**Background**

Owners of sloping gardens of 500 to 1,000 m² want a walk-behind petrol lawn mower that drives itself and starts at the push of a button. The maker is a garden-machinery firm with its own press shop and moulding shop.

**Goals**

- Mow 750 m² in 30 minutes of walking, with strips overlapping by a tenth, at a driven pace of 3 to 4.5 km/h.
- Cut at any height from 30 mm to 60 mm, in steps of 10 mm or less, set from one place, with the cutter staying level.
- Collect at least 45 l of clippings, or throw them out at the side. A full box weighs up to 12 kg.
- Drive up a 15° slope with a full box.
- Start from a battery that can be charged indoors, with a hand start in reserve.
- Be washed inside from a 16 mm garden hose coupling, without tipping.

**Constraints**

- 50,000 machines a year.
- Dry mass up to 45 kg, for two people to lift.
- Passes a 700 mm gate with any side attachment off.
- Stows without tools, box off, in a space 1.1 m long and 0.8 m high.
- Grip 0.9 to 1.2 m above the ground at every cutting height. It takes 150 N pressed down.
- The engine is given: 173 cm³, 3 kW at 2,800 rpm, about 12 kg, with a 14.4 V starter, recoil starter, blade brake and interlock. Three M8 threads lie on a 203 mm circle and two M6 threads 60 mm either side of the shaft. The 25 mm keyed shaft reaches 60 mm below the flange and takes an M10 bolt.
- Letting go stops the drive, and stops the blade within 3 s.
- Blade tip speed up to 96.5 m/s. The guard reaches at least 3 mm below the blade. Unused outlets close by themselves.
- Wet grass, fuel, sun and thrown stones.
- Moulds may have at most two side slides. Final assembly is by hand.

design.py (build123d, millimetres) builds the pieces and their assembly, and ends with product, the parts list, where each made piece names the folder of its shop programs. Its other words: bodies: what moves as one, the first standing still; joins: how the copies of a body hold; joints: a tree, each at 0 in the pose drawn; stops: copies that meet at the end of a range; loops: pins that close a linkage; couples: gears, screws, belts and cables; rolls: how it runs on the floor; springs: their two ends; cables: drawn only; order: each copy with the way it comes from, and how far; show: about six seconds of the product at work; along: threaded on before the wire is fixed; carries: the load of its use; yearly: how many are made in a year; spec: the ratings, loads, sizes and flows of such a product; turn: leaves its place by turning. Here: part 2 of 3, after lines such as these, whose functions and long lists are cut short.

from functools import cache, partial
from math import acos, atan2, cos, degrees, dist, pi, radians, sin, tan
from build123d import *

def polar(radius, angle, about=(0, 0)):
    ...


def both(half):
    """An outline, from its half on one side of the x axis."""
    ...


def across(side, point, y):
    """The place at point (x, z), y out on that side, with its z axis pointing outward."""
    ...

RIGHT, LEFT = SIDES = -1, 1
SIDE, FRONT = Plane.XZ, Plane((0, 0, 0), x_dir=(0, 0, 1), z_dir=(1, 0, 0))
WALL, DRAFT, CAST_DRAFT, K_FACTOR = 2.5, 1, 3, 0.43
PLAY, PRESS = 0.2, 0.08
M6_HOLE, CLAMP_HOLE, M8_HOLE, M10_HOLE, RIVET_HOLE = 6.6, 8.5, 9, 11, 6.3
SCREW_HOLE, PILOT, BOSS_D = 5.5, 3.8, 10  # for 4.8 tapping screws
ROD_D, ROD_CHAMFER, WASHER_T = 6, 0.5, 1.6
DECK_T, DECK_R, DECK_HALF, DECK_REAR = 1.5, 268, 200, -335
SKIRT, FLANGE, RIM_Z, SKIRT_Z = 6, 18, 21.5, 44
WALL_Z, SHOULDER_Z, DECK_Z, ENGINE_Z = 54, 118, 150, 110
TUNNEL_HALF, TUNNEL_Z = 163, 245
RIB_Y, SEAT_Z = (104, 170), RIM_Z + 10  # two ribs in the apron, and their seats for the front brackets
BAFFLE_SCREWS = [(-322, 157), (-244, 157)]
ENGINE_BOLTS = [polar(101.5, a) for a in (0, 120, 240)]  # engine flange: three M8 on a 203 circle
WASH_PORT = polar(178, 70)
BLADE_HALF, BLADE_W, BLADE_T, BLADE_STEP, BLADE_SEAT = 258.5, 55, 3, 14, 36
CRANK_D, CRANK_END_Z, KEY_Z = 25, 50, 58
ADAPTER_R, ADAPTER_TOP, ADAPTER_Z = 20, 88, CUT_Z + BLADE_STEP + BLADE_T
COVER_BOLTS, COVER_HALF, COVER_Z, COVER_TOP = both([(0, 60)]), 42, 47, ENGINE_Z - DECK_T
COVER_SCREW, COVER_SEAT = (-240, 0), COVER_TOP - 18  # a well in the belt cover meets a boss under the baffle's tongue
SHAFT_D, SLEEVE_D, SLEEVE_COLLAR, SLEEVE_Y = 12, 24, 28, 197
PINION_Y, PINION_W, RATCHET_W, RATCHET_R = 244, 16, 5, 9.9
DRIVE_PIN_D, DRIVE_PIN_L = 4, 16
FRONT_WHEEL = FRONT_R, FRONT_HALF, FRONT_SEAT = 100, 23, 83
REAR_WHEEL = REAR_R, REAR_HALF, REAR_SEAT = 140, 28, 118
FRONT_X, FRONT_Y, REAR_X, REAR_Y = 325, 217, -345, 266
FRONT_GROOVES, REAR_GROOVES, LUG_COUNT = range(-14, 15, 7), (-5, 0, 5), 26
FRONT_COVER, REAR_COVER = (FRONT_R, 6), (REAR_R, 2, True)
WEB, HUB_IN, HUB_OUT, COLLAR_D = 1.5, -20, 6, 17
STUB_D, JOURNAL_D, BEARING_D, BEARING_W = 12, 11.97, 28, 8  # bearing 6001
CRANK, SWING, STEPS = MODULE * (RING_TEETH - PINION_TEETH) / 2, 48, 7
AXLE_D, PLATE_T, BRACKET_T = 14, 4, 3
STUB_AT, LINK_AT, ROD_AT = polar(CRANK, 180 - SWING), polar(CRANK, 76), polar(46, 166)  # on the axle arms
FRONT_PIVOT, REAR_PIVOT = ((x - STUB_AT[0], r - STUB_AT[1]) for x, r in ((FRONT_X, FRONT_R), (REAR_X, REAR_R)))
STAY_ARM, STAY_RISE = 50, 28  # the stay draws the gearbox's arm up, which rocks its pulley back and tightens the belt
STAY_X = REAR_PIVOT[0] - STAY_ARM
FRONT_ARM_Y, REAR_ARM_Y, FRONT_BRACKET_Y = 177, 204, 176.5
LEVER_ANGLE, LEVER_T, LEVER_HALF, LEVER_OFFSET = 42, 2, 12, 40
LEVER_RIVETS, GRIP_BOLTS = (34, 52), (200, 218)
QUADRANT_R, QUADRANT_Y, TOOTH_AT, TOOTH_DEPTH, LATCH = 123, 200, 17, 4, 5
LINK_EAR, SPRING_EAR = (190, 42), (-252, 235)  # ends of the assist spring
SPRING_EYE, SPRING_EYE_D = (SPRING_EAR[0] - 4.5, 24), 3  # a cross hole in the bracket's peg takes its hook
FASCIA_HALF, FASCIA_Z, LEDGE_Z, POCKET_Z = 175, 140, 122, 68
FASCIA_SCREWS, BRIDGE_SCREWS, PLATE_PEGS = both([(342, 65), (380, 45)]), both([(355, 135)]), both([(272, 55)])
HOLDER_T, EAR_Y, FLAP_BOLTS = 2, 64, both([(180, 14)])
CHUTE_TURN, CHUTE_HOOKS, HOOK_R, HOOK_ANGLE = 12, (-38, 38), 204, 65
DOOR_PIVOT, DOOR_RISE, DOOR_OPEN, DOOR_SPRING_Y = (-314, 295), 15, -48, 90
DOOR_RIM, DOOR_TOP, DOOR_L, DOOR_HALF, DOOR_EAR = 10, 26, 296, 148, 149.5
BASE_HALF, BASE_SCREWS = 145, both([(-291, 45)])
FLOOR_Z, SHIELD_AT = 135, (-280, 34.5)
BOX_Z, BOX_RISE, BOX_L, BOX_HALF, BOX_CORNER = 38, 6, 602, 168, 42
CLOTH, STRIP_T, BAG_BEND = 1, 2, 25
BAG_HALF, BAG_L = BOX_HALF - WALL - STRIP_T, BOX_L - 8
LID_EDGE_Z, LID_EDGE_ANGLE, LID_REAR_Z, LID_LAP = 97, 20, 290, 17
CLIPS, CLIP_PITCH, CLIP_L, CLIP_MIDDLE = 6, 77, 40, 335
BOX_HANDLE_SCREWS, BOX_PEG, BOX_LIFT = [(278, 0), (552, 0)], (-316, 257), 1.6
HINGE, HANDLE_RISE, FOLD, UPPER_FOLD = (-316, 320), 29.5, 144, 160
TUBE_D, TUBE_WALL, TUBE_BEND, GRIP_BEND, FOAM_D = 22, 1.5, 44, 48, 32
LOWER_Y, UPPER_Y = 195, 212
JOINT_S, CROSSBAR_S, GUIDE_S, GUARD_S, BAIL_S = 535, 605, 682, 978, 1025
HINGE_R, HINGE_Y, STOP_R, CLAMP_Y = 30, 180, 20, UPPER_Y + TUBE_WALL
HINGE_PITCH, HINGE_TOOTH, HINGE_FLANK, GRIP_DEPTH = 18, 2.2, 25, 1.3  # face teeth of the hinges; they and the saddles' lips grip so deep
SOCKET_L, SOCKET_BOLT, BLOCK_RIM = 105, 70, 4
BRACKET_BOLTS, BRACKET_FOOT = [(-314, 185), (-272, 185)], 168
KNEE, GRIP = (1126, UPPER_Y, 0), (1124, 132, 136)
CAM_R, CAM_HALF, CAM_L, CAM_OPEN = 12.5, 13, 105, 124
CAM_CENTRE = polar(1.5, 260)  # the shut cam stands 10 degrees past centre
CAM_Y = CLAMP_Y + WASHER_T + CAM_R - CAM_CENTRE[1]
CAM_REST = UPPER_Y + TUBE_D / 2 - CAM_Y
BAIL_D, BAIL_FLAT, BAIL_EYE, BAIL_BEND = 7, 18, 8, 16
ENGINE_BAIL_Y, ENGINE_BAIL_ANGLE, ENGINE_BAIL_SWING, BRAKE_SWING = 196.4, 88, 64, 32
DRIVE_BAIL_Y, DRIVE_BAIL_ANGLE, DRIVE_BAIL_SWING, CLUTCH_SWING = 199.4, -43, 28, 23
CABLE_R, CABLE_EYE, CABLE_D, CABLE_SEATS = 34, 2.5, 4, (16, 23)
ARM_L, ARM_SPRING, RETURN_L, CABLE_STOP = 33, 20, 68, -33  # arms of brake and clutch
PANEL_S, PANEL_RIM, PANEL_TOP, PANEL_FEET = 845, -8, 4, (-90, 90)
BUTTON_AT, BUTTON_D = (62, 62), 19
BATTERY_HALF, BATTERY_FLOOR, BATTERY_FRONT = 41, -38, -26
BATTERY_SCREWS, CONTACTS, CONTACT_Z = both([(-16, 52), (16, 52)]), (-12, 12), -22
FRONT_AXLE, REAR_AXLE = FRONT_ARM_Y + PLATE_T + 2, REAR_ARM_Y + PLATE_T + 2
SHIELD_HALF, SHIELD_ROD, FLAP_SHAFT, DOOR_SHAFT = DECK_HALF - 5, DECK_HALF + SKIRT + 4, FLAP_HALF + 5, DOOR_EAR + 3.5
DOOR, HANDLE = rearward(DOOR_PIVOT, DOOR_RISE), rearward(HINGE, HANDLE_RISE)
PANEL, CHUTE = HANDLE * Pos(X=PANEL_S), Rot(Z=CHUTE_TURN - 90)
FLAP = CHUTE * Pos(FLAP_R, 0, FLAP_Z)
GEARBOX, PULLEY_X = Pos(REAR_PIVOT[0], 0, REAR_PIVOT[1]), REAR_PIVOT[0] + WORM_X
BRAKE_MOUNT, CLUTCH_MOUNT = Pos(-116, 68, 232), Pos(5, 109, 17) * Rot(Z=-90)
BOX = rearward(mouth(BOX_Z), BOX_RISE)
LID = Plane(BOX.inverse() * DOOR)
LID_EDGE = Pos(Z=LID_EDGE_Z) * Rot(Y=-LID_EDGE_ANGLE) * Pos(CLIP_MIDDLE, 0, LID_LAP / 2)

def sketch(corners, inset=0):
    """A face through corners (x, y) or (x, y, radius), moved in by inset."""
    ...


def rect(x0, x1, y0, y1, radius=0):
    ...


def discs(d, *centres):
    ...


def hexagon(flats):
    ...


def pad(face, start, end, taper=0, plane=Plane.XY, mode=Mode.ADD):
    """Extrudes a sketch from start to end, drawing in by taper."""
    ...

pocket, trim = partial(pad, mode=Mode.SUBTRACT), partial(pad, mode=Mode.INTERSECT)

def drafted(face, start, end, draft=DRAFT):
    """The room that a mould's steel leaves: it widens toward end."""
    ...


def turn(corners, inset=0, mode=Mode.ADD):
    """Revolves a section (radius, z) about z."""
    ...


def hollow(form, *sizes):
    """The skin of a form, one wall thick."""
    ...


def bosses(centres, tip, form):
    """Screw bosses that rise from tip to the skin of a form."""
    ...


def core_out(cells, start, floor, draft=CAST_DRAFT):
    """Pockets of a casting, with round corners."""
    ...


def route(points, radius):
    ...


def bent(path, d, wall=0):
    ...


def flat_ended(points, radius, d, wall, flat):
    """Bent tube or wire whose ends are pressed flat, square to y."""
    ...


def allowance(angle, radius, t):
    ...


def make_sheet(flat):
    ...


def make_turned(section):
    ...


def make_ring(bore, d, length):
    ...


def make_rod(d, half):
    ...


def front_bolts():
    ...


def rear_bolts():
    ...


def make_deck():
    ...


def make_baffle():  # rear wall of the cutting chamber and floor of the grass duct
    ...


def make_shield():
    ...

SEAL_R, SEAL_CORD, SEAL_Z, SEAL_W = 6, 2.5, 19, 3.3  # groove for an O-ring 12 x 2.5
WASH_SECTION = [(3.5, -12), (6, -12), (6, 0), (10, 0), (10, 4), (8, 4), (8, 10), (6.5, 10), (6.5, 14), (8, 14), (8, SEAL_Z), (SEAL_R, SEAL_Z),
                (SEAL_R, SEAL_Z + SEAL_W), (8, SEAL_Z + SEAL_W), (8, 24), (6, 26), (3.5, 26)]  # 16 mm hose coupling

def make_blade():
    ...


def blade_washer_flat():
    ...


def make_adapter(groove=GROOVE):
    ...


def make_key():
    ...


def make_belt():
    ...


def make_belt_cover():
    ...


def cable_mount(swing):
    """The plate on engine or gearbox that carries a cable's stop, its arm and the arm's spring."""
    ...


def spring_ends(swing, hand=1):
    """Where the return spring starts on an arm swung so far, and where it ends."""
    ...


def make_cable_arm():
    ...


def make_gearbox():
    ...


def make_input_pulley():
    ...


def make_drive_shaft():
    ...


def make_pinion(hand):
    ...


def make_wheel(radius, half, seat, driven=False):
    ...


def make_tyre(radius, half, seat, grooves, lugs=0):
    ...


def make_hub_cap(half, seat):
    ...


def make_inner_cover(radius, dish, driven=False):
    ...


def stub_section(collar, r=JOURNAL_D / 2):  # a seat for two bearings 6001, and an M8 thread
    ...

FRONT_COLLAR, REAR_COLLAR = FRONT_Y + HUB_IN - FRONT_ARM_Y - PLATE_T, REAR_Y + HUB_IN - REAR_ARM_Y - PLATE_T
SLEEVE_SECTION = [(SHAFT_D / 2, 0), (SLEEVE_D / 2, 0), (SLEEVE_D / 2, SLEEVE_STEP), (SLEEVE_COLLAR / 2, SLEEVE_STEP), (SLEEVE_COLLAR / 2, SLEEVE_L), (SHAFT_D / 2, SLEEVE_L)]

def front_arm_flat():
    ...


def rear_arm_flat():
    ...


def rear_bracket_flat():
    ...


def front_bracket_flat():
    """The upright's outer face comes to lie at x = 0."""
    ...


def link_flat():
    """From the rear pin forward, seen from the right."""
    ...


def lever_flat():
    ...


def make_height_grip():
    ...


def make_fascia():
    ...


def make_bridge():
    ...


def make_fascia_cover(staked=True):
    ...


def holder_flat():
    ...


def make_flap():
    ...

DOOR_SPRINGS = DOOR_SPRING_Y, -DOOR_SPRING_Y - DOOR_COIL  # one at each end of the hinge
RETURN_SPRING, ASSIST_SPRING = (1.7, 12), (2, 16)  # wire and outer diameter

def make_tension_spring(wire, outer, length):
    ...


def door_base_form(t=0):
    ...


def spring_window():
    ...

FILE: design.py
def make_door_base():
    with BuildPart() as base:
        hollow(door_base_form)
        add(spring_window(), mode=Mode.SUBTRACT)
        pad(discs(14, *BASE_SCREWS), TUNNEL_Z, 320, -DRAFT)  # screw wells
        add(door_base_form(), mode=Mode.INTERSECT)
        pocket(discs(10, *BASE_SCREWS), TUNNEL_Z + WALL, 320, -DRAFT)
        pocket(discs(SCREW_HOLE, *BASE_SCREWS), TUNNEL_Z, TUNNEL_Z + WALL)
        pocket(discs(ROD_D + 0.3, DOOR_PIVOT), -150, 150, plane=SIDE)
    return base.part

def door_form(t=0):
    with BuildPart() as form:
        pad(sketch(both([(16, DOOR_HALF), (42, DOOR_HALF), (62, 161), (215, 161, 60), (DOOR_L, 140, 18)]), t), DOOR_RIM, 60, 12)
        with BuildPart(mode=Mode.INTERSECT):
            pad(rect(0, 340, -170, 170), 0, DOOR_TOP - t)
            pad(sketch(both([(204, 58, 24), (340, 82)]), 0.5 * t), DOOR_TOP - t, 38 - t, 35)  # hand hold
            pad(sketch(both([(217, 47, 14), (340, 69)]), 0.5 * t), 38 - t, 52 - t, 35)
            for s in SIDES:
                pocket(sketch([(35, s * 172), (122, s * 126, 20), (250, s * 172)], -0.4 * t), 17 - t, 30, -45)
    return form.part


def spring_notch():
    return drafted(Sketch([rect(10, 24, y - 3, y + 3) for y in DOOR_SPRINGS]), 20, 30)


def make_door():
    with BuildPart() as door:
        hollow(door_form)
        pocket(rect(275, 310, -42, 42), DOOR_RIM, 42, 10)
        add(spring_notch(), mode=Mode.SUBTRACT)
        ribs = [rect(x - 1, x + 1, -77 + x / 10, 77 - x / 10) for x in range(40, 141, 20)] + [rect(25, 29, -125, 125)]
        ribs += [sketch([(40, 1.16 * y - 1), (140, y - 1), (140, y + 1), (40, 1.16 * y + 1)]) for y in range(-62, 63, 31)]
        ribs += [rect(x - 1, x + 1, -46, 46) for x in range(55, 121, 5)] + [rect(54, 121, y - 1, y + 1) for y in range(-45, 46, 15)]
        pad(Sketch() + ribs, DOOR_TOP, DOOR_TOP + 1)  # ribbed field
        with BuildPart():
            pad(Sketch([rect(-10, 40, s * BASE_HALF, s * DOOR_EAR) for s in SIDES]), DOOR_RIM + 3, -9, DRAFT)
            trim(sketch([(-7, -8, 7), (6, -8, 7), (36, DOOR_RIM), (35, DOOR_RIM + 3), (-5, DOOR_RIM + 3), (-8, DOOR_RIM)]), -150, 150, plane=SIDE)
        pocket(discs(ROD_D + 0.3), -150, 150, plane=SIDE)
    return door.part


@cache
def lid_form(t=0):
    flare = tan(radians(LID_EDGE_ANGLE)) * tan(radians(DRAFT))
    plan = both([(-80, BOX_HALF - 80 * flare), (BOX_L - BOX_CORNER, BOX_HALF + (BOX_L - BOX_CORNER) * flare, 70), (BOX_L + 3, BOX_HALF - BOX_CORNER, 30)])
    with BuildPart() as form:
        for tier in range(3):
            pad(sketch(both([(-60, 124), (562, 124, 30), (606, 88, 30)]), 0.5 * t - 15 * tier), DOOR_RIM - 14 * tier - t, -260, -40, LID)
        pad(rect(-60, 70 - t, -180, 180), -260, -12 - t, 0, LID)
        pocket(sketch(both([(318, 52, 15), (450, 76, 60), (512, 44, 20)]), -0.5 * t), -20 - t, 20, -35, LID)
        trim(sketch(plan, t), LID_EDGE_Z - 20, 420, DRAFT)
        with BuildPart():  # buttresses beside the mouth
            pad(sketch(both([(0, BOX_HALF + 10), (120, BOX_HALF + 11)]), t), LID_EDGE_Z - 20, 220, DRAFT)
            trim(sketch([(12, 60), (14, 204), (72, 204), (115, 60)], t), -200, 200, plane=SIDE)
    return form.part


FRAME_D, FRAME_X, FRAME_BEND, FRAME_CLIP_Z = 8, 3.5, 9, 210
FRAME_Y = BAG_HALF - CLOTH - FRAME_D / 2


def lid_edge(rise=0):
    """The lid's lower edge from the side: its front end, and the corner from which it runs level."""
    slope = tan(radians(LID_EDGE_ANGLE))
    return (-14, LID_EDGE_Z - 14 * slope + rise), ((LID_REAR_Z - LID_EDGE_Z) / slope, LID_REAR_Z + rise)


LID_BROW = [(-9, 430), (-12, 264), polar(145, 90 + DOOR_RISE - BOX_RISE, lid_edge()[0])]


def clip_windows(grow=0):
    return Sketch([p * rect(-CLIP_L / 2 - grow, CLIP_L / 2 + grow, -4 - grow, 4 + grow) for p in GridLocations(CLIP_PITCH, 0, CLIPS, 1).locations])


def clip_shafts():
    r = FRAME_D / 2
    return drafted(Sketch([Pos(FRAME_X, s * FRAME_Y) * rect(-r - 3, r + 0.3, -(r + 3) * s, (r + 0.7) * s) for s in SIDES]), FRAME_CLIP_Z, 270, 0.5)


def make_box_lid():
    with BuildPart() as lid:
        hollow(lid_form)
        trim(sketch([*lid_edge(), (650, LID_REAR_Z), (650, 430), *LID_BROW]), -200, 200, plane=SIDE)
        vents = [rect(x, x + 5.5, s * y, s * (y + 7)) for x in range(246, 496, 9) for y in (141, 154) for s in SIDES]
        pocket(Sketch(vents + [rect(x, x + 5.5, 91, 119) for x in range(411, 481, 8)]), 260, 400, 0.55)
        pocket(discs(SCREW_HOLE, *((LID.from_local_coords((x, y, DOOR_RIM - 1)).X, y) for x, y in BOX_HANDLE_SCREWS)), 260, 400)
        pocket(clip_windows(), -200, 200, plane=Plane(LID_EDGE * SIDE.location))
        with Locations(both([(FRAME_X, FRAME_Y)])):  # clips for the frame's uprights, and ribs that rest on its hooks
            r = FRAME_D / 2
            pad(rect(-r - 2.5, r - 0.2, -r - 2.5, r + 2.5) - discs(FRAME_D) - rect(0, r + 2, 0.5 - r, r - 0.5), FRAME_CLIP_Z, FRAME_CLIP_Z - 20, 0.6)
            pad(rect(-14, -12, -r - 1, r + 1), box_frame_points()[1][2] + r, 257, -0.6)
        add(clip_shafts(), mode=Mode.SUBTRACT)
    return lid.part


def box_handle_form(t=0):
    with BuildPart() as form:
        pad(sketch(both([(264, 19, 8), (570, 19, 8)]), t), DOOR_RIM - t, 34 - t, 6)
        fillet(form.edges().group_by(Axis.Z)[-1], 5 - t)
    return form.part


def make_box_handle():
    with BuildPart() as handle:
        hollow(box_handle_form)
        for y in (-6, 6):
            pocket(rect(275, 560, y - 1, y + 1), 33.4, 35)
        bosses(BOX_HANDLE_SCREWS, DOOR_RIM, box_handle_form)
    return handle.part


STRIP_HALF, STRIP_FLOOR, STRIP_LEG, STRIP_GAP, BARB_Z = CLIPS * CLIP_PITCH / 2 - 14, -LID_LAP / 2 - PLAY, 1.4, 2.85, PLAY - 4


def barb_shafts():  # windows in the strip's floor, under its barbs
    shaft = drafted(rect(-CLIP_L / 2, CLIP_L / 2, STRIP_LEG - 0.1, STRIP_LEG + STRIP_GAP), BARB_Z, STRIP_FLOOR - 3, 0.55)
    return GridLocations(CLIP_PITCH, 0, CLIPS, 1) * shaft


def make_bag_strip():
    """A channel that is sewn to the bag and pushed over the lid's edge; its barbs snap into the windows."""
    band, lip = partial(rect, -STRIP_HALF, STRIP_HALF), STRIP_LEG + STRIP_GAP
    with BuildPart() as strip:
        pad(band(0, lip + STRIP_LEG), STRIP_FLOOR - STRIP_LEG, STRIP_FLOOR)
        pad(band(0, STRIP_LEG), STRIP_FLOOR, 7, 0.55)
        pad(band(lip, lip + STRIP_LEG), STRIP_FLOOR, -1, 0.55)
        with GridLocations(CLIP_PITCH, 0, CLIPS, 1):
            pad(sketch([(1, BARB_Z), (STRIP_T + 0.3, BARB_Z), (STRIP_T + 0.3, -1), (1, -BARB_Z)]), PLAY - CLIP_L / 2, CLIP_L / 2 - PLAY, plane=Plane.YZ)
        add(barb_shafts(), mode=Mode.SUBTRACT)
    return strip.part


def bag_plan(inset=0):
    cut = inset * tan(pi / 8)
    return [(BAG_L - BOX_CORNER - cut, BAG_HALF - inset), (BAG_L - inset, BAG_HALF - BOX_CORNER - cut)]


def bag_side_flat():
    end, (front, (x, z)) = BAG_L - BOX_CORNER - 12, lid_edge(LID_LAP)
    return sketch([(1, 0), (end, 0), (end, z - 5), (x - 14, z - 5), front]), CLOTH


def bag_back_flat():
    """Its ends lap inside the side panels; x is its height."""
    lost = 2 * (BAG_BEND + CLOTH) * tan(pi / 8) - allowance(45, BAG_BEND, CLOTH)
    back = BAG_HALF - BOX_CORNER
    lines = back + (BOX_CORNER - CLOTH) / sin(pi / 4) - 1.5 * lost, back - lost / 2
    blank = rect(0, LID_REAR_Z + LID_LAP - 5, -lines[0] - 24, lines[0] + 24)
    return blank, CLOTH, [((160 - 170 * s, s * y), (160 + 170 * s, s * y), 45, BAG_BEND) for y in lines for s in SIDES]


def bag_floor_form(t=0):
    with BuildPart() as form:
        pad(sketch(both([(-20, BAG_HALF), *((*p, BAG_BEND + CLOTH) for p in bag_plan())]), t - CLOTH), t - CLOTH, 14 + t)
    return form.part


def make_bag_floor():
    with BuildPart() as floor:
        add(bag_floor_form())
        add(bag_floor_form(CLOTH), mode=Mode.SUBTRACT)
        split(bisect_by=Plane.YZ.offset(1))
    return floor.part


def box_frame_points():
    peg, reach = (BOX.inverse() * Pos(BOX_PEG[0], 0, BOX_PEG[1])).position, 4.9 + FRAME_D / 2  # the pegs taper
    hook = [(peg.X - reach - 3, FRAME_Y, peg.Z - 11), (peg.X - reach + 1.7, FRAME_Y, peg.Z + reach), (FRAME_X, FRAME_Y, peg.Z + reach)]
    return both([*hook, *((*p, FRAME_D / 2) for p in [(FRAME_X, FRAME_Y), *((x - 4, y) for x, y in bag_plan(2 * CLOTH + PLAY + FRAME_D / 2))])])


def make_wire(points, radius, d):
    with BuildPart() as wire:
        bent(route(points, radius), d)
    return wire.part


# Handle

def stop_track(width):  # the hinge's lug runs in it, and its ends are the stops
    with BuildSketch() as track:
        SlotArc(Edge.make_circle(STOP_R, start_angle=-HANDLE_RISE - FOLD, end_angle=-HANDLE_RISE), width)
    return Pos(*HINGE) * track.sketch


def bracket_plate(side):
    nose = [(-208, BRACKET_FOOT, 8), (-208, 192, 8), (-262, 238, 20)] if side == RIGHT else [(-255, BRACKET_FOOT, 8), (-258, 238)]
    return [(-340, BRACKET_FOOT, 8), *nose, (-266, 300, 30), (HINGE[0] + 8, HINGE[1] + 22), (HINGE[0] - 8, HINGE[1]), (-326, 262, 20), (-340, 222, 20)]


def bracket_cells(side):
    ribs = [rect(-350, -200, z - 1.5, z + 1.5) for _, z in (BRACKET_BOLTS[0], BOX_PEG)] + [rect(-294.5, -291.5, BRACKET_FOOT, HINGE[1])]
    return sketch(bracket_plate(side), 3) - ribs - discs(2 * HINGE_R + 1, HINGE) - discs(29, *BRACKET_BOLTS) - discs(11, BOX_PEG)

def make_handle_bracket(side, drilled=True):
    """Drawn as seen from the right, with z = 0 on the deck's side."""
    face = HINGE_Y - TUNNEL_HALF
    skin = face - 2
    with BuildPart() as bracket:
        pad(sketch(bracket_plate(side)), 0, skin, CAST_DRAFT)
        core_out(bracket_cells(side), 0, skin - 3.5)
        pocket(discs(23, *BRACKET_BOLTS) + discs(6, BOX_PEG), skin, 4, CAST_DRAFT)
        pad(discs(2 * HINGE_R, HINGE), 0, face, CAST_DRAFT)
        pocket(stop_track(10.2) + discs(21, HINGE), face, 4, CAST_DRAFT)
        core_out(discs(2 * HINGE_R - 10, HINGE) - discs(28, HINGE) - stop_track(15.5), face, 4)
        with Locations(HINGE), PolarLocations(0, 360 // HINGE_PITCH, -HANDLE_RISE):
            pocket(rect(HINGE_R - 6, HINGE_R + 2, -HINGE_TOOTH - 0.05, HINGE_TOOTH + 0.05), face, face - GRIP_DEPTH - PLAY, HINGE_FLANK)
        pad(discs(10, BOX_PEG), 0, -12, CAST_DRAFT)
        if side == RIGHT:
            top, at = QUADRANT_Y - TUNNEL_HALF, Pos(*REAR_PIVOT) * Rot(Z=LEVER_ANGLE)
            band = discs(2 * QUADRANT_R + 5) - discs(2 * QUADRANT_R - 9)
            pad(at * (band & sketch([(0, 0), polar(200, 3), polar(200, SWING + 13)])), skin, top + 4, 1.5)
            slots = [at * Rot(Z=SWING * k / (STEPS - 1)) * rect(QUADRANT_R - 12, QUADRANT_R + 10, TOOTH_AT - 1.15, TOOTH_AT + 1.15) for k in range(STEPS)]
            pocket(Sketch(slots), top - TOOTH_DEPTH - 0.5, top + 8, -CAST_DRAFT)
            pocket(sketch([tuple(p)[:2] for p in (at.position, *(at.position + (slots[k].center() - at.position) * 1.5 for k in (0, -1)))]), top, top + 8)
        else:
            pad(rect(SPRING_EAR[0] - 9, SPRING_EAR[0], SPRING_EAR[1] - 3, SPRING_EAR[1] + 3, 2), 0, 30, 1.5)  # for the assist spring
            if drilled:
                pocket(discs(SPRING_EYE_D, SPRING_EYE), -SPRING_EAR[1] - 4, 4 - SPRING_EAR[1], plane=SIDE)
        pocket(discs(M8_HOLE, *BRACKET_BOLTS, HINGE), 0, face, -2)
    return bracket.part if side == RIGHT else bracket.part.mirror(SIDE)


HINGE_PLAN = both([(-HINGE_R, 34, 29), (63, 22.5, 4), (70, 16, 4), (SOCKET_L, 16, 4)])


def socket_bore():
    with BuildPart() as bore:
        pad(discs(TUBE_D + PLAY, (LOWER_Y - HINGE_Y, 0)), -16, 200, -0.5, FRONT)
    return bore.part


def make_hinge_bracket():
    top = 2 * (LOWER_Y - HINGE_Y)
    with BuildPart() as hinge:
        pad(sketch(HINGE_PLAN), 0, top, 1.5)
        cells = sketch(HINGE_PLAN, 3.5) - rect(-40, SOCKET_L, -14, 14) - rect(20, 23.5, -40, 40)
        for start, web in ((0, -2), (top, 2)):
            core_out(cells, start, top / 2 + web)
        core_out(sketch(HINGE_PLAN, 3.2) & rect(-40, -18.5, -11.5, 11.5), top, 5, 2)
        pad(discs(22), top, CLAMP_Y - HINGE_Y, 10)
        pad(rect(CAM_L - 12, CAM_L - 5, -12, 12, 2), top, UPPER_Y + TUBE_D / 2 - HINGE_Y, CAST_DRAFT)  # rest for the cam lever
        pad(discs(10, (-STOP_R, 0)), 0, -7, CAST_DRAFT)
        with Locations([Rot(Z=a + k * HINGE_PITCH) for a in (0, 180) for k in (-1, 0, 1)]):
            pad(rect(STOP_R + 5.3, HINGE_R - PLAY, -HINGE_TOOTH, HINGE_TOOTH), 0, -GRIP_DEPTH, HINGE_FLANK)
        add(socket_bore(), mode=Mode.SUBTRACT)
        for end in (-1, 50):
            pocket(discs(CLAMP_HOLE - 0.4) + discs(M6_HOLE - 0.4, (SOCKET_BOLT, 0)), top / 2, end, -1.5)
    return hinge.part


LOWER_POINTS = both([(-15, LOWER_Y, 0), (CROSSBAR_S, LOWER_Y, 0)])
UPPER_POINTS, UPPER_FLAT = both([(JOINT_S - 28, UPPER_Y, 0), KNEE, GRIP]), 85
GUIDE_POINTS = [(GUIDE_S, UPPER_Y - 17, 0), (GUIDE_S, UPPER_Y + 68, 0), (GUIDE_S, UPPER_Y + 68, -26), (GUIDE_S, UPPER_Y + 30, -26)]
GUIDE_THREAD = 38


def on_bail(radius, angle, y):
    s, n = polar(radius, angle, (BAIL_S, 0))
    return s, y, n


def at_grip(angle, y):
    s, n = polar((FOAM_D + BAIL_D) / 2, angle, GRIP[::2])
    return s, y, n


ENGINE_BAIL_POINTS = both([*(on_bail(r, ENGINE_BAIL_ANGLE, y) for r, y in ((-BAIL_EYE, ENGINE_BAIL_Y), (46, ENGINE_BAIL_Y), (90, 174))), (925, 128, 135)])
DRIVE_BAIL_POINTS = both([*(on_bail(r, DRIVE_BAIL_ANGLE, y) for r, y in ((-BAIL_EYE, DRIVE_BAIL_Y), (52, DRIVE_BAIL_Y), (108, 184))), at_grip(-10, 88)])


def make_bail(points, angle):
    with BuildPart() as bail:
        flat_ended(points, BAIL_BEND, BAIL_D, 0, BAIL_FLAT)
        pocket(discs(BAIL_PIN[0] + PLAY, (BAIL_S, 0)), -250, 250, plane=SIDE)
        pocket(discs(CABLE_EYE, polar(CABLE_R, angle, (BAIL_S, 0))), 0, 250, plane=SIDE)
    return bail.part


def make_lower_handle():
    with BuildPart() as handle:
        bent(route(LOWER_POINTS, TUBE_BEND), TUBE_D, TUBE_WALL)
        pocket(discs(CLAMP_HOLE, (0, 0), (JOINT_S, 0)) + discs(M6_HOLE, (SOCKET_BOLT, 0)), -250, 250, plane=SIDE)
    return handle.part


def make_upper_handle():
    with BuildPart() as handle:
        flat_ended(UPPER_POINTS, GRIP_BEND, TUBE_D, TUBE_WALL, UPPER_FLAT)
        pocket(discs(CLAMP_HOLE, (JOINT_S, 0)) + discs(BAIL_PIN[0] + PLAY, (BAIL_S, 0)), -250, 250, plane=SIDE)
        pocket(discs(M6_HOLE, (GUIDE_S, 0), (GUARD_S, 0)), -250, 0, plane=SIDE)
        pocket(discs(M6_HOLE, (PANEL_S, 0)), 0, 250, plane=SIDE)
        pocket(discs(SCREW_HOLE, *both([(PANEL_S + s, UPPER_Y) for s in PANEL_FEET])), -20, 20)
    return handle.part


FOAM_POINTS = both([tuple(Vector(KNEE) + (Vector(GRIP) - Vector(KNEE)).normalized() * 62), GRIP])


def make_foam_grip():
    with BuildPart() as grip:
        bent(route(FOAM_POINTS, GRIP_BEND), FOAM_D, (FOAM_D - TUBE_D + PRESS) / 2)
    return grip.part


def cam_form(t=0):
    with BuildPart() as form:
        pad(sketch(both([(-20, CAM_HALF), (CAM_L, CAM_HALF - 1, 6)]), t), CAM_REST - t, 12, DRAFT)
        trim(sketch([(0, -20), (0, 11), (30, 10, 100), (CAM_L + 1, 4, 6), (CAM_L + 2, -20)], t), -20, 20, plane=SIDE)
    return form.part


def cam_head(inset=0):
    r = CAM_R - inset
    return Pos(*CAM_CENTRE) * (discs(2 * r) + sketch([(0, 0), (r - 0.1, 0), (r + 0.3, r - 1, 1), (0, r - 1)]))


def cam_slot():
    return drafted(rect(-20, 10, -4.6, 4.6), 9.3, -20)


def make_cam_lever():
    with BuildPart() as lever:
        hollow(cam_form)
        pad(cam_head(), -CAM_HALF, CAM_HALF, plane=SIDE)
        for s in SIDES:
            pocket(cam_head(WALL) - discs(12.5), s * CAM_HALF, s * 8, 2, SIDE)
        add(cam_slot(), mode=Mode.SUBTRACT)
        pocket(discs(CAM_PIN[0]), -20, 20, plane=SIDE)
        for y in (-6, 0, 6):
            pocket(sketch([(30, 9.2), (CAM_L - 8, 4), (CAM_L - 7, 12), (29, 12)]), y - 1, y + 1, plane=SIDE)
    return lever.part


def make_knob():
    outline = [p for a in (0, 120, 240) for p in ((*polar(27, a - 13), 4), (*polar(27, a + 13), 4), (*polar(13.5, a + 60), 12))]
    with BuildPart() as knob:
        pad(sketch(outline), 0, 13, DRAFT)
        pocket(sketch(outline, WALL) - discs(19.5), 3.5, 13, -DRAFT)
        pocket(hexagon(12.9), 3.5, 13, -0.55)  # for an ISO 4032 M8 nut
        pocket(discs(CLAMP_HOLE), 0, 4)
    return knob.part


def block_form(outline, top, t=0):
    with BuildPart() as form:
        pad(sketch(outline, t), BLOCK_RIM - t, top - t, DRAFT)
    return form.part


def tube_block(outline, top, hole):
    """A hollow block that sits astride the tube, which lies along x."""
    hollow(block_form, outline, top)
    pad(discs(hole + 6), top - 1, BLOCK_RIM, DRAFT)
    pocket(discs(TUBE_D), -100, 100, plane=FRONT)
    pocket(discs(hole), top, 0, -0.6)


SADDLE = [(-39, -21, 3), (39, -21, 3), (32, 21, 3), (-32, 21, 3)], UPPER_Y - TUBE_WALL - LOWER_Y
ANCHOR = [(-52, -12, 4), (52, -15, 4), (52, 32, 4), (-52, 29, 4)], 22
GUARD = [(-16, -13, 4), (20, -15), (48, -36, 3), (54, -35), (48.5, -17), (36, -10), (36, 10), (44, 18), (45, 42), (38, 42, 3), (10, 14), (-16, 13, 4)], 22


def make_saddle():
    with BuildPart() as saddle:
        tube_block(*SADDLE, CLAMP_HOLE)
        for s in SIDES:  # the upper handle unfolds against the rear lug
            pad(rect(s * 29.5, s * 37, -20, -16.9, 1), SADDLE[1], SADDLE[1] + 2 * TUBE_WALL, DRAFT)
            pad(rect(-28, 28, s * 16.9, s * 20.5), SADDLE[1], SADDLE[1] + GRIP_DEPTH, 30)  # its flat end nests between these lips
        with BuildPart():  # ribs that sit on the straight of the tube
            pad(Sketch([rect(s * 22, s * 24.5, -19.5, 19.5) for s in SIDES]), SADDLE[1] - 1, BLOCK_RIM, DRAFT)
            pocket(discs(TUBE_D), -100, 100, plane=FRONT)
    return saddle.part


def make_cable_anchor():
    with BuildPart() as anchor:
        tube_block(*ANCHOR, M6_HOLE)
        for y in CABLE_SEATS:  # the cables' sheaths end in these slots
            pocket(rect(-60, 60, y - CABLE_D / 2, y + CABLE_D / 2), ANCHOR[1] - 3, 0, -DRAFT)
    return anchor.part


def make_bail_guard():
    with BuildPart() as guard:
        tube_block(*GUARD, M6_HOLE)
    return guard.part


def panel_form(t=0):
    ridge = [(44, 86, 9), (104, 141, 9), (104, 229, 9), (76, 229, 9), (76, 170, 9), (24, 130, 9)]
    with BuildPart() as form:
        pad(sketch(both([*ridge, *((-x, *rest) for x, *rest in reversed(ridge))]), t), PANEL_RIM, 40, 6)
        trim(sketch(both([(-30, 240), (25, 240), (25, 172, 10), (36, 124, 10)]), t), -120, 120, plane=FRONT)
        trim(sketch([(-120, -30), (-120, 27), (-48, 27), (-20, 37), (20, 37), (48, 27), (120, 27), (120, -30)], t), -240, 240, plane=SIDE)
        pad(sketch(both([(-84, 135), (0, 162, 150), (84, 135)]), t), PANEL_RIM, PANEL_TOP - t, 6)
    return form.part


def make_panel():
    with BuildPart() as panel:
        hollow(panel_form)
        bosses(both([(s, UPPER_Y) for s in PANEL_FEET]), 8, panel_form)
        bosses(BATTERY_SCREWS, PANEL_RIM, panel_form)
        pocket(discs(TUBE_D, *both([(0, UPPER_Y)])), -120, 120, plane=FRONT)
        for s in SIDES:
            pocket(rect(-120, 120, s * UPPER_Y - TUBE_D / 2, s * UPPER_Y + TUBE_D / 2), 0, -10, -2)
            pad(rect(-22, 22, s * 25 - 0.7, s * 25 + 0.7), PANEL_RIM, 34, -0.6)
        pocket(discs(BUTTON_D + PLAY, BUTTON_AT), 0, PANEL_TOP)
    return panel.part


def battery_box_form(t=0):
    with BuildPart() as form:
        pad(sketch(both([(BATTERY_FRONT - WALL, BATTERY_HALF + WALL, 4), (130, BATTERY_HALF + WALL)]), t), BATTERY_FLOOR - WALL + t, PANEL_RIM + t, -0.6)
    return form.part


def contact_slots():
    return Sketch([rect(CONTACT_Z - 3.12, CONTACT_Z + 3.12, y - 0.37, y + 0.37) for y in CONTACTS])


def make_battery_box():
    with BuildPart() as box:
        pad(rect(-25, 25, -60, 60, 7) - discs(SCREW_HOLE, *BATTERY_SCREWS), PANEL_RIM - WALL, PANEL_RIM)
        hollow(battery_box_form)
        pocket(rect(88, 140, -60, 60), PANEL_RIM, -60, -DRAFT)
        pocket(rect(60, 72, -10, 10), -60, BATTERY_FLOOR)
        pocket(contact_slots(), -40, 0, plane=FRONT)
    return box.part


def contact_flat():  # tab 6.3 x 0.8 for a push-on terminal, with shoulders that take the battery's push
    return sketch(both([(-12, 3.15, 1), (0.9, 3.15), (0.9, 4.5, 0.5), (12, 4.5, 1)])) - discs(1.6, (-8, 0)), 0.8


def make_battery():
    with BuildPart() as battery:
        pad(rect(BATTERY_FRONT + PLAY, 92, PLAY - BATTERY_HALF, BATTERY_HALF - PLAY, 3), BATTERY_FLOOR, PANEL_RIM - PLAY)
        pad(sketch(both([(BATTERY_FLOOR - 3, 66, 5), (4, 60, 5)])), 89, 110, 8, FRONT)
        pocket(rect(96, 104, -50, 50, 2), 0, 5)
        pad(sketch([(62, BATTERY_FLOOR), (71, BATTERY_FLOOR - 0.8), (71.8, BATTERY_FLOOR)]), -9.8, 9.8, plane=SIDE)
        for y in CONTACTS:
            pocket(rect(CONTACT_Z - 5, CONTACT_Z + 5, y - 0.4, y + 0.4), -40, BATTERY_FRONT + 13, plane=FRONT)
    return battery.part


def make_switch():
    r = BUTTON_D / 2
    with BuildPart() as switch:
        turn([(0, -22), (r, -22), (r, -6), (r + 0.6, -WALL), (r, -WALL), (r, 0), (15, 0), (14, 3), (7, 3), (7, -2), (8, -2), (8, -7), (0, -7)])
        for y in (-4, 4):
            pad(rect(-3.15, 3.15, y - 0.4, y + 0.4), -30, -22)
    return switch.part


BUTTON_SECTION = [(0, -4), (7.9, -4), (7.9, -2), (6.9, -2), (6.9, 6), (13, 6), (13, 11, 3), (0, 11)]


# Engine: bought complete, and drawn from outside only

SHROUD_Z, FUEL_CAP, DIPSTICK, STARTER_AT = 270, (-120, 124), (-57, -118), (28, 114)


def make_engine_block():
    with BuildPart() as block:
        turn([(0, ENGINE_Z), (112, ENGINE_Z), (112, 120), (98, 124), (96, 150, 8), (84, 156), (84, 252), (112, 258), (112, SHROUD_Z), (0, SHROUD_Z)])
        pad(discs(20, *ENGINE_BOLTS), ENGINE_Z, 140)
        pad(discs(16, *(polar(90, a) for a in range(15, 360, 45))), 125, 256)
        with Locations([(0, 0, z) for z in (180, 205, 230)]):
            pad(discs(184), 0, 5)
        pad(rect(160, 240, -68, 12, 20), 60, 205, plane=FRONT)
        pad(rect(152, 252, -76, 20, 12), 200, 216, plane=FRONT)
        pad(discs(26, (165, 200)), -92, 52, plane=SIDE)
        pad(discs(24, DIPSTICK), 140, 284)
        pad(rect(DIPSTICK[0] - 10, DIPSTICK[0] + 10, DIPSTICK[1], -60), 140, 160)
        add(BRAKE_MOUNT * cable_mount(-BRAKE_SWING / 2))
        pocket(discs(56, STARTER_AT), 165, 250)
        pocket(discs(8, *ENGINE_BOLTS) + discs(6, *COVER_BOLTS), ENGINE_Z, 136)
        turn([(0, ENGINE_Z), (CRANK_D / 2 + 0.02, ENGINE_Z), (CRANK_D / 2 + 0.02, 149.9), (18.1, 149.9), (18.1, 160.1), (0, 160.1)], mode=Mode.SUBTRACT)
        with Locations([(x, 0) for x in range(106, 200, 10)]):
            pad(rect(153, 252, -80, 40, 10), 0, 3, plane=FRONT)
    return block.part


def make_crankshaft():
    with BuildPart() as shaft:
        turn([(5, CRANK_END_Z), (CRANK_D / 2 - 0.02, CRANK_END_Z), (CRANK_D / 2 - 0.02, 150), (18, 150), (18, 160), (0, 160), (0, 85), (5, 85)])
        add(make_key(), mode=Mode.SUBTRACT)
    return shaft.part


@cache
def make_shroud():
    tiers = {SHROUD_Z: [(-168, 80), (-146, 144), (80, 148), (168, 132), (198, 100), (210, 30)],
             300: [(-168, 80), (-148, 146), (80, 150), (162, 130), (186, 96), (192, 30)],
             335: [(-165, 78), (-146, 144), (72, 142), (140, 104), (156, 72), (158, 30)],
             362: [(-158, 76), (-128, 126), (10, 122), (50, 96), (70, 60), (74, 30)]}
    with BuildPart() as shroud:
        loft([Pos(Z=z) * sketch(both([(*p, 12) for p in half])) for z, half in tiers.items()], ruled=True)
        pad(sketch(both([(-158, 78, 10), (-98, 92, 10)])), 355, 388, 12)  # top of the tank
        pad(discs(46, FUEL_CAP), 335, 378)
        pad(sketch([(15, 110), (35, 178, 18), (150, 178, 18), (176, 80)]), SHROUD_Z + 6, 312, 15)  # wing over the air filter
        pocket(sketch([(-84, 260), (-72, 342, 12), (56, 336, 14), (74, 260)]), 98, 170, plane=SIDE)
        for s in SIDES:
            pocket(sketch([(92, 292), (92, 322), (156, 306), (166, 282)]), s * 126, s * 170, plane=SIDE)
    return shroud.part


def make_hood():
    rows = [(-98, 72, 367, 388), (-58, 94, 367, 398), (26, 104, 365, 387), (101, 86, 352, 363), (172, 52, 324, 326)]  # x, half width, eaves, ridge
    with BuildPart() as hood:
        loft([FRONT.offset(x) * sketch(both([(eaves - 25, half + 4), (eaves, half), (ridge, 40)])) for x, half, eaves, ridge in rows])
        for s in SIDES:
            for x in range(-52, 130, 33):
                pocket(sketch([(x, s * 50), (x + 25, s * 50), (x + 33, s * (90 - abs(x) / 4)), (x + 8, s * (94 - abs(x) / 4))]), 320, 410)
        with BuildPart():
            with BuildSketch(SIDE):
                with BuildLine():
                    crown = Spline((-100, 393), (-58, 403), (26, 392), (101, 367), (185, 321), (218, SHROUD_Z))
                    Polyline(crown @ 1, (-100, SHROUD_Z), crown @ 0)
                make_face()
            extrude(amount=40, both=True)
            trim(sketch(both([(-100, 39), (100, 35), (220, 27)])) - [rect(-70, 208, s * 9, s * 11) for s in SIDES], SHROUD_Z, 410)
        add(make_shroud(), mode=Mode.SUBTRACT)
    return hood.part


def make_rope_grip():
    with BuildPart() as grip:
        pad(rect(-32, 32, -10, 10, 8), 0, 24, 5)
        fillet(grip.edges().group_by(Axis.Z)[-1], 4)
    return grip.part


def make_fuel_cap():
    with BuildPart() as cap:
        turn([(0, 0), (28, 0), (27, 24, 3), (0, 25)])
        pocket(discs(5, *(polar(28.5, a) for a in range(0, 360, 20))), 0, 20)
    return cap.part


def make_dipstick():
    with BuildPart() as cap:
        turn([(0, 0), (19, 0), (19, 9, 3), (0, 9)])
        pad(rect(-3, 3, -17, 17, 2), 9, 22, 3)
    return cap.part


def make_air_filter():
    with BuildPart() as case:
        pad(rect(126, 262, 165, 268, 10), -152, -92, plane=SIDE)
        pad(rect(122, 266, 161, 272, 14), -157, -152, plane=SIDE)
        pad(rect(124, 264, 163, 270, 14), -157, -179, 8, SIDE)
        fillet(case.edges().group_by(Axis.Y)[-1], 7)
    return case.part


def make_muffler():
    with BuildPart() as guard:
        pad(rect(116, 250, -134, -52), 152, 260)
        fillet(guard.edges(), 9)
        slots = [rect(x, x + 5, z, z + 26) for x in range(128, 240, 10) for z in (162, 193, 224)]
        pocket(Sketch(slots), 130, 140, plane=SIDE)
        pocket(Sketch([rect(z, z + 26, y, y + 5) for y in range(82, 124, 10) for z in (162, 193, 224)]) + discs(20, (205, 68)), 246, 255, plane=FRONT)
        pocket(Sketch([rect(x, x + 5, -124, -64) for x in range(128, 240, 10)]), 256, 265)
    return guard.part


def make_valve_cover():
    with BuildPart() as cover:
        pad(rect(-50, 50, -48, 48, 12), 0, 3)
        pad(rect(-47, 47, -38, 38, 22), 3, 24, 8)
        fillet(cover.edges().group_by(Axis.Z)[-1], 6)
        pad(rect(-36, 36, -13, 13, 5), 24, 26, 20)
        with GridLocations(84, 78, 2, 2):
            pad(hexagon(8), 3, 8)
    return cover.part


def make_starter():
    with BuildPart() as starter:
        pad(discs(56), 0, 85)
        pad(discs(5, (-8, 30), (8, 30)), -36, 0, plane=SIDE)
    return starter.part


PLUG_SECTION = [(0, 0), (9, 0), (9, 12), (6, 12), (6, 22), (9, 24), (8, 52, 4), (0, 52)]


# Standard parts

HEX = {6: (10, 4, 5.2, 7), 8: (13, 5.3, 6.8, 9.2), 10: (16, 6.4, 8.4, 11.4), 12: (18, 7.5, 6, 0)}  # across flats; heights of head, nut and locknut


def make_tapping_screw(length):
    return make_turned([(0, -length), (0.5, -length), (2.4, 3.8 - length), (2.4, 0), (4.55, 0), (4.55, 2.3), (3, 4), (0, 4)])


def make_bolt(d, length):
    with BuildPart() as bolt:
        pad(hexagon(HEX[d][0]), 0, HEX[d][1])
        pad(discs(d), -length, 0)
    return bolt.part


def make_nut(d, top=None):
    flats, _, high, locked = HEX[d]
    with BuildPart() as nut:
        pad(hexagon(flats) - discs(d), 0, high)
        if top == "lock":
            turn([(d / 2, high), (0.47 * flats, high), (0.4 * flats, locked), (d / 2, locked)])
        if top == "dome":
            turn([(d / 2, high), (4.75, high), (4.75, 12, 4.5), (0, 12), (0, 7.2), (d / 2, 7.2)])
    return nut.part


def make_eye_bolt(length):
    with BuildPart() as bolt:
        pad(discs(18), -4.5, 4.5, plane=SIDE)
        pad(discs(8), -length, 0)
        pocket(discs(8), -5, 5, plane=SIDE)
    return bolt.part


def make_e_clip(groove, d, t):
    with BuildPart() as clip:
        pad(discs(d) - discs(groove) - sketch(both([(0, 0.3 * groove), (d, 0.8 * groove)])), 0, t)
    return clip.part


def pin_section(d, grip):
    """A headed pin, grooved for a DIN 6799 clip."""
    r = d / 2 - 0.05
    return [(0, 2), (r + 2, 2), (r + 2, 0), (r, 0), (r, -grip), (d / 2 - 0.5, -grip), (d / 2 - 0.5, -grip - 0.95), (r, -grip - 0.95), (r, -grip - 3), (0, -grip - 3)]


CAM_PIN, LINK_PIN, BAIL_PIN = (8, 2 * CAM_HALF + PLAY), (8, 2 * (PLATE_T + PLAY)), (6, 28.4)

RIVET_SECTION = [(0, 3.6), (3.5, 3), (5.25, 0), (3, 0), (3, -6), (5.25, -6), (3.5, -9), (0, -9.6)]


# Places

def upright(side, point, y, t):
    """A plate drawn as seen from the right, with its inner face y out on that side."""
    return across(RIGHT, point, y if side == RIGHT else -y - t)


def outward(points, y):
    return [across(s, p, y) for p in points for s in SIDES]


def inward(points, y):
    return [across(-s, p, -y) for p in points for s in SIDES]


def under(points, z):
    return [Pos(*p, z) * Rot(X=180) for p in points]


def spot(place, *point):
    return (place * Pos(*point)).position


def way(place, *direction):
    return spot(place, *direction) - place.position


def between(a, b):
    return Plane(a, z_dir=Vector(b) - Vector(a)).location


def on_shaft(y, heading):
    """A torsion spring on the y axis, with its first leg rising at heading."""
    return Pos(Y=y) * Rot(Y=90 - heading) * Rot(X=-90)


def clip_on(pin):
    return Pos(Z=-pin[1] - 0.92)


FRONT_HUB, REAR_HUB = [(FRONT_X, FRONT_R)], [(REAR_X, REAR_R)]
FRONT_WHEELS, REAR_WHEELS = outward(FRONT_HUB, FRONT_Y), outward(REAR_HUB, REAR_Y)
WHEELS = FRONT_WHEELS + REAR_WHEELS
BEARINGS = [wheel * Pos(Z=z) for z in (HUB_IN, HUB_OUT - BEARING_W) for wheel in WHEELS]
LINK_PINS = [across(RIGHT, pivot, -y) * Pos(*LINK_AT) for pivot, y in ((REAR_PIVOT, REAR_ARM_Y), (FRONT_PIVOT, FRONT_ARM_Y))]
LINK = LINK_PINS[0] * Pos(Z=-2 * PLATE_T - PLAY)
LEVER = across(RIGHT, REAR_PIVOT, REAR_ARM_Y + PLATE_T) * Rot(Z=LEVER_ANGLE)
GRIP_SEAT = LEVER * Pos(Z=LEVER_OFFSET + LEVER_T)
CAMS = [HANDLE * p for p in outward([(0, 0), (JOINT_S, 0)], CAM_Y)]
CAM_PINS = [cam * across(s, (0, 0), CAM_HALF) for cam, s in zip(CAMS, SIDES[::-1] * 2)]
BAIL_PINS = [HANDLE * p for p in inward([(BAIL_S, 0)], UPPER_Y + TUBE_D / 2 + PLAY - BAIL_PIN[1])]
ANCHOR_SEAT, GUARD_SEAT = BLOCKS = [HANDLE * across(-s, (at, 0), -UPPER_Y) for s, at in zip(SIDES, (PANEL_S, GUARD_S))]
KNOBS = [HANDLE * p for p in inward([(JOINT_S, 0)], LOWER_Y - TUBE_D / 2)]
BUTTON = PANEL * Pos(*BUTTON_AT, PANEL_TOP)
CLUTCH, OFF_HOOKS, BOX_END = GEARBOX * CLUTCH_MOUNT, FLAP * Rot(Y=-HOOK_ANGLE), BOX * Pos(BOX_L, 0, 85)
BRAKE_ARM, CLUTCH_ARM = BRAKE_MOUNT * Rot(Z=-BRAKE_SWING / 2), CLUTCH * Rot(Z=180 - CLUTCH_SWING / 2)
RETURNS = [[spot(mount, *p) for p in spring_ends(swing / 2, hand)] for mount, swing, hand in ((BRAKE_MOUNT, -BRAKE_SWING, 1), (CLUTCH, CLUTCH_SWING, -1))]
ASSIST = [spot(LINK, LINK_EAR[0] - 4, LINK_EAR[1], PLATE_T / 2), Vector(SPRING_EAR[0] + 2, TUNNEL_HALF + SPRING_EYE[1], SPRING_EAR[1])]

if __name__ == "__main__":
    screw, m6_bolt, m6_long, m8_bolt = make_tapping_screw(16), make_bolt(6, 16), make_bolt(6, 40), make_bolt(8, 20)
    m6_locknut, m8_locknut, washer, push_clip = make_nut(6, "lock"), make_nut(8, "lock"), make_ring(8.4, 16, WASHER_T), make_ring(ROD_D, 12, 1)
    e_clip, m6_washer = make_e_clip(7, 14, 0.9), make_ring(6.4, 12, WASHER_T)
    assembly = Compound(children=[
        Pos() * make_deck(),  # Deck-1
        Pos() * make_baffle(),  # Baffle-1
        *inward(BAFFLE_SCREWS, TUNNEL_HALF - DECK_T - 3.3) * make_tapping_screw(9.5),  # Baffle screw
        Pos(*WASH_PORT, DECK_Z) * make_turned(WASH_SECTION),  # Wash port-1
        Pos(*WASH_PORT, DECK_Z + SEAL_Z + SEAL_W / 2) * Torus(SEAL_R + SEAL_CORD / 2, SEAL_CORD / 2),  # Wash port seal-1
        *under([WASH_PORT], DECK_Z - DECK_T) * make_nut(12),  # Wash port nut
        across(RIGHT, SHIELD_AT, 0) * make_shield(),  # Trailing shield-1
        across(RIGHT, SHIELD_AT, 0) * make_rod(ROD_D, SHIELD_ROD),  # Shield rod-1
        *outward([SHIELD_AT], DECK_HALF + SKIRT) * push_clip,  # Shield clip

        Pos() * make_engine_block(),  # Engine block-1
        Pos() * make_crankshaft(),  # Crankshaft-1
        Pos() * make_shroud(),  # Engine shroud-1
        Pos() * make_hood(),  # Starter hood-1
        Pos(-66, -104, 362) * Rot(Z=-24) * make_rope_grip(),  # Rope grip-1
        Pos(*FUEL_CAP, 378) * make_fuel_cap(),  # Fuel cap-1
        Pos(*DIPSTICK, 284) * make_dipstick(),  # Dipstick-1
        Pos() * make_air_filter(),  # Air filter-1
        Pos() * make_muffler(),  # Muffler guard-1
        Pos(216, 28, 202) * FRONT.location * make_valve_cover(),  # Valve cover-1
        Pos(199, -31, 222) * FRONT.location * make_turned(PLUG_SECTION),  # Spark plug-1
        Pos(*STARTER_AT, 165) * make_starter(),  # Starter motor-1
        BRAKE_ARM * make_cable_arm(),  # Brake arm-1
        *under(ENGINE_BOLTS, COVER_TOP) * m8_bolt,  # Engine bolt

        Pos() * make_key(),  # Key-1
        Pos() * make_adapter(),  # Blade adapter-1
        Pos(Z=ADAPTER_Z - BLADE_T) * make_blade(),  # Blade-1
        Pos(Z=ADAPTER_Z - BLADE_T - PLATE_T) * make_sheet(blade_washer_flat()),  # Blade washer-1
        *under([(0, 0)], ADAPTER_Z - BLADE_T - PLATE_T) * make_bolt(10, 40),  # Blade bolt
        Pos() * make_belt(),  # V-belt-1
        Pos() * make_belt_cover(),  # Belt cover-1
        *under(COVER_BOLTS, COVER_TOP - 3) * m6_washer,  # Cover washer
        *under(COVER_BOLTS, COVER_TOP - 3 - WASHER_T) * m6_bolt,  # Cover bolt
        *under([COVER_SCREW], COVER_SEAT - WALL) * screw,  # Cover screw
        GEARBOX * make_gearbox(),  # Gearbox-1
        Pos(X=PULLEY_X) * make_input_pulley(),  # Input pulley-1
        across(RIGHT, REAR_PIVOT, 0) * make_drive_shaft(),  # Drive shaft-1
        CLUTCH_ARM * make_cable_arm(),  # Clutch arm-1
        *under([(STAY_X, 0)], REAR_PIVOT[1] + STAY_RISE) * m6_locknut,  # Stay nut
        Pos(STAY_X, 0, FLOOR_Z) * make_ring(6.4, 18, WASHER_T),  # Stay washer-1
        Pos(STAY_X, 0, FLOOR_Z + WASHER_T) * make_bolt(6, 20),  # Stay bolt-1
        *[between(*ends) for ends in RETURNS] * make_tension_spring(*RETURN_SPRING, RETURN_L),  # Return spring
        *[p * Pos(X=RATCHET_R - DRIVE_PIN_L - 0.5) * Rot(Y=90) for p in outward([REAR_PIVOT], PINION_Y + RATCHET_W / 2)] * make_ring(0, DRIVE_PIN_D, DRIVE_PIN_L),  # Drive pin
        across(RIGHT, REAR_PIVOT, PINION_Y) * make_pinion(1),  # Right pinion-1
        across(LEFT, REAR_PIVOT, PINION_Y) * make_pinion(-1),  # Left pinion-1
        *outward([REAR_PIVOT], PINION_Y + PINION_W + PLAY) * make_e_clip(9, 18.5, 1.1),  # Pinion clip

        across(RIGHT, FRONT_PIVOT, 0) * make_rod(AXLE_D, FRONT_AXLE),  # Front axle-1
        *[upright(s, FRONT_PIVOT, FRONT_ARM_Y, PLATE_T) for s in SIDES] * make_sheet(front_arm_flat()),  # Front arm
        *outward(FRONT_HUB, FRONT_ARM_Y + PLATE_T) * make_turned(stub_section(FRONT_COLLAR)),  # Front stub
        *[Pos(FRONT_PIVOT[0], s * FRONT_BRACKET_Y, SEAT_Z) * Rot(Z=90 * s) for s in SIDES] * make_sheet(front_bracket_flat()),  # Front bracket
        *under(front_bolts(), SEAT_Z - DECK_T) * m6_bolt,  # Front bolt
        *[Pos(*p, SEAT_Z + BRACKET_T) for p in front_bolts()] * m6_locknut,  # Front nut
        across(RIGHT, REAR_PIVOT, 0) * Pos(*ROD_AT) * make_rod(AXLE_D, REAR_AXLE),  # Rear axle-1
        *[upright(s, REAR_PIVOT, REAR_ARM_Y, PLATE_T) for s in SIDES] * make_sheet(rear_arm_flat()),  # Rear arm
        *outward(REAR_HUB, REAR_ARM_Y + PLATE_T) * make_turned(stub_section(REAR_COLLAR)),  # Rear stub
        *outward([REAR_PIVOT], SLEEVE_Y) * make_turned(SLEEVE_SECTION),  # Axle sleeve
        *[upright(s, REAR_PIVOT, DECK_HALF, BRACKET_T) for s in SIDES] * make_sheet(rear_bracket_flat()),  # Rear bracket
        *outward(rear_bolts(), DECK_HALF + BRACKET_T) * m6_bolt,  # Rear bolt
        *inward(rear_bolts(), DECK_HALF - DECK_T) * m6_locknut,  # Rear nut
        LINK * make_sheet(link_flat()),  # Height link-1
        *LINK_PINS * make_turned(pin_section(*LINK_PIN)),  # Link pin
        *[p * clip_on(LINK_PIN) for p in LINK_PINS] * e_clip,  # Link clip
        between(*ASSIST) * make_tension_spring(*ASSIST_SPRING, dist(*ASSIST)),  # Assist spring-1
        LEVER * make_sheet(lever_flat()),  # Height lever-1
        *[LEVER * Pos(r, 0, LEVER_T) for r in LEVER_RIVETS] * make_turned(RIVET_SECTION),  # Lever rivet
        GRIP_SEAT * make_height_grip(),  # Height grip-1
        *[GRIP_SEAT * p for p in under([(r, 0) for r in GRIP_BOLTS], -LEVER_T)] * m6_bolt,  # Grip bolt
        *[GRIP_SEAT * Pos(r, 0, 3) for r in GRIP_BOLTS] * m6_locknut,  # Grip nut

        *FRONT_WHEELS * make_wheel(*FRONT_WHEEL),  # Front wheel
        *REAR_WHEELS * make_wheel(*REAR_WHEEL, driven=True),  # Rear wheel
        *FRONT_WHEELS * make_tyre(*FRONT_WHEEL, FRONT_GROOVES),  # Front tyre
        *REAR_WHEELS * make_tyre(*REAR_WHEEL, REAR_GROOVES, LUG_COUNT),  # Rear tyre
        *[p * Rot(Z=-54 * s) for p, s in zip(FRONT_WHEELS, SIDES)] * make_hub_cap(FRONT_HALF, FRONT_SEAT),  # Front hub cap
        *[p * Rot(Z=-80 * s) for p, s in zip(REAR_WHEELS, SIDES)] * make_hub_cap(REAR_HALF, REAR_SEAT),  # Rear hub cap
        *inward(FRONT_HUB, FRONT_Y - FRONT_HALF) * make_inner_cover(*FRONT_COVER),  # Front inner cover
        *[p * Rot(Z=-SWING * s) for p, s in zip(inward(REAR_HUB, REAR_Y - REAR_HALF), SIDES)] * make_inner_cover(*REAR_COVER),  # Rear inner cover
        *BEARINGS * make_ring(STUB_D, 17.1, BEARING_W),  # Bearing inner ring
        *BEARINGS * make_ring(17.2, BEARING_D, BEARING_W),  # Bearing outer ring
        *[p * Pos(Z=HUB_OUT) for p in WHEELS] * washer,  # Wheel washer
        *[p * Pos(Z=HUB_OUT + WASHER_T) for p in WHEELS] * m8_locknut,  # Wheel nut

        Pos() * make_fascia(),  # Fascia-1
        Pos() * make_bridge(),  # Fascia bridge-1
        Pos() * make_fascia_cover(),  # Fascia cover-1
        *under(FASCIA_SCREWS, RIM_Z - DECK_T) * screw,  # Fascia screw
        *under(BRIDGE_SCREWS, LEDGE_Z - WALL) * screw,  # Bridge screw
        CHUTE * Pos(Z=DECK_Z) * make_sheet(holder_flat()),  # Flap holder-1
        *[CHUTE * Pos(*p, DECK_Z + HOLDER_T) for p in FLAP_BOLTS] * screw,  # Holder screw
        FLAP * make_flap(),  # Side flap-1
        FLAP * Rot(X=90) * make_rod(ROD_D, FLAP_SHAFT),  # Flap shaft-1
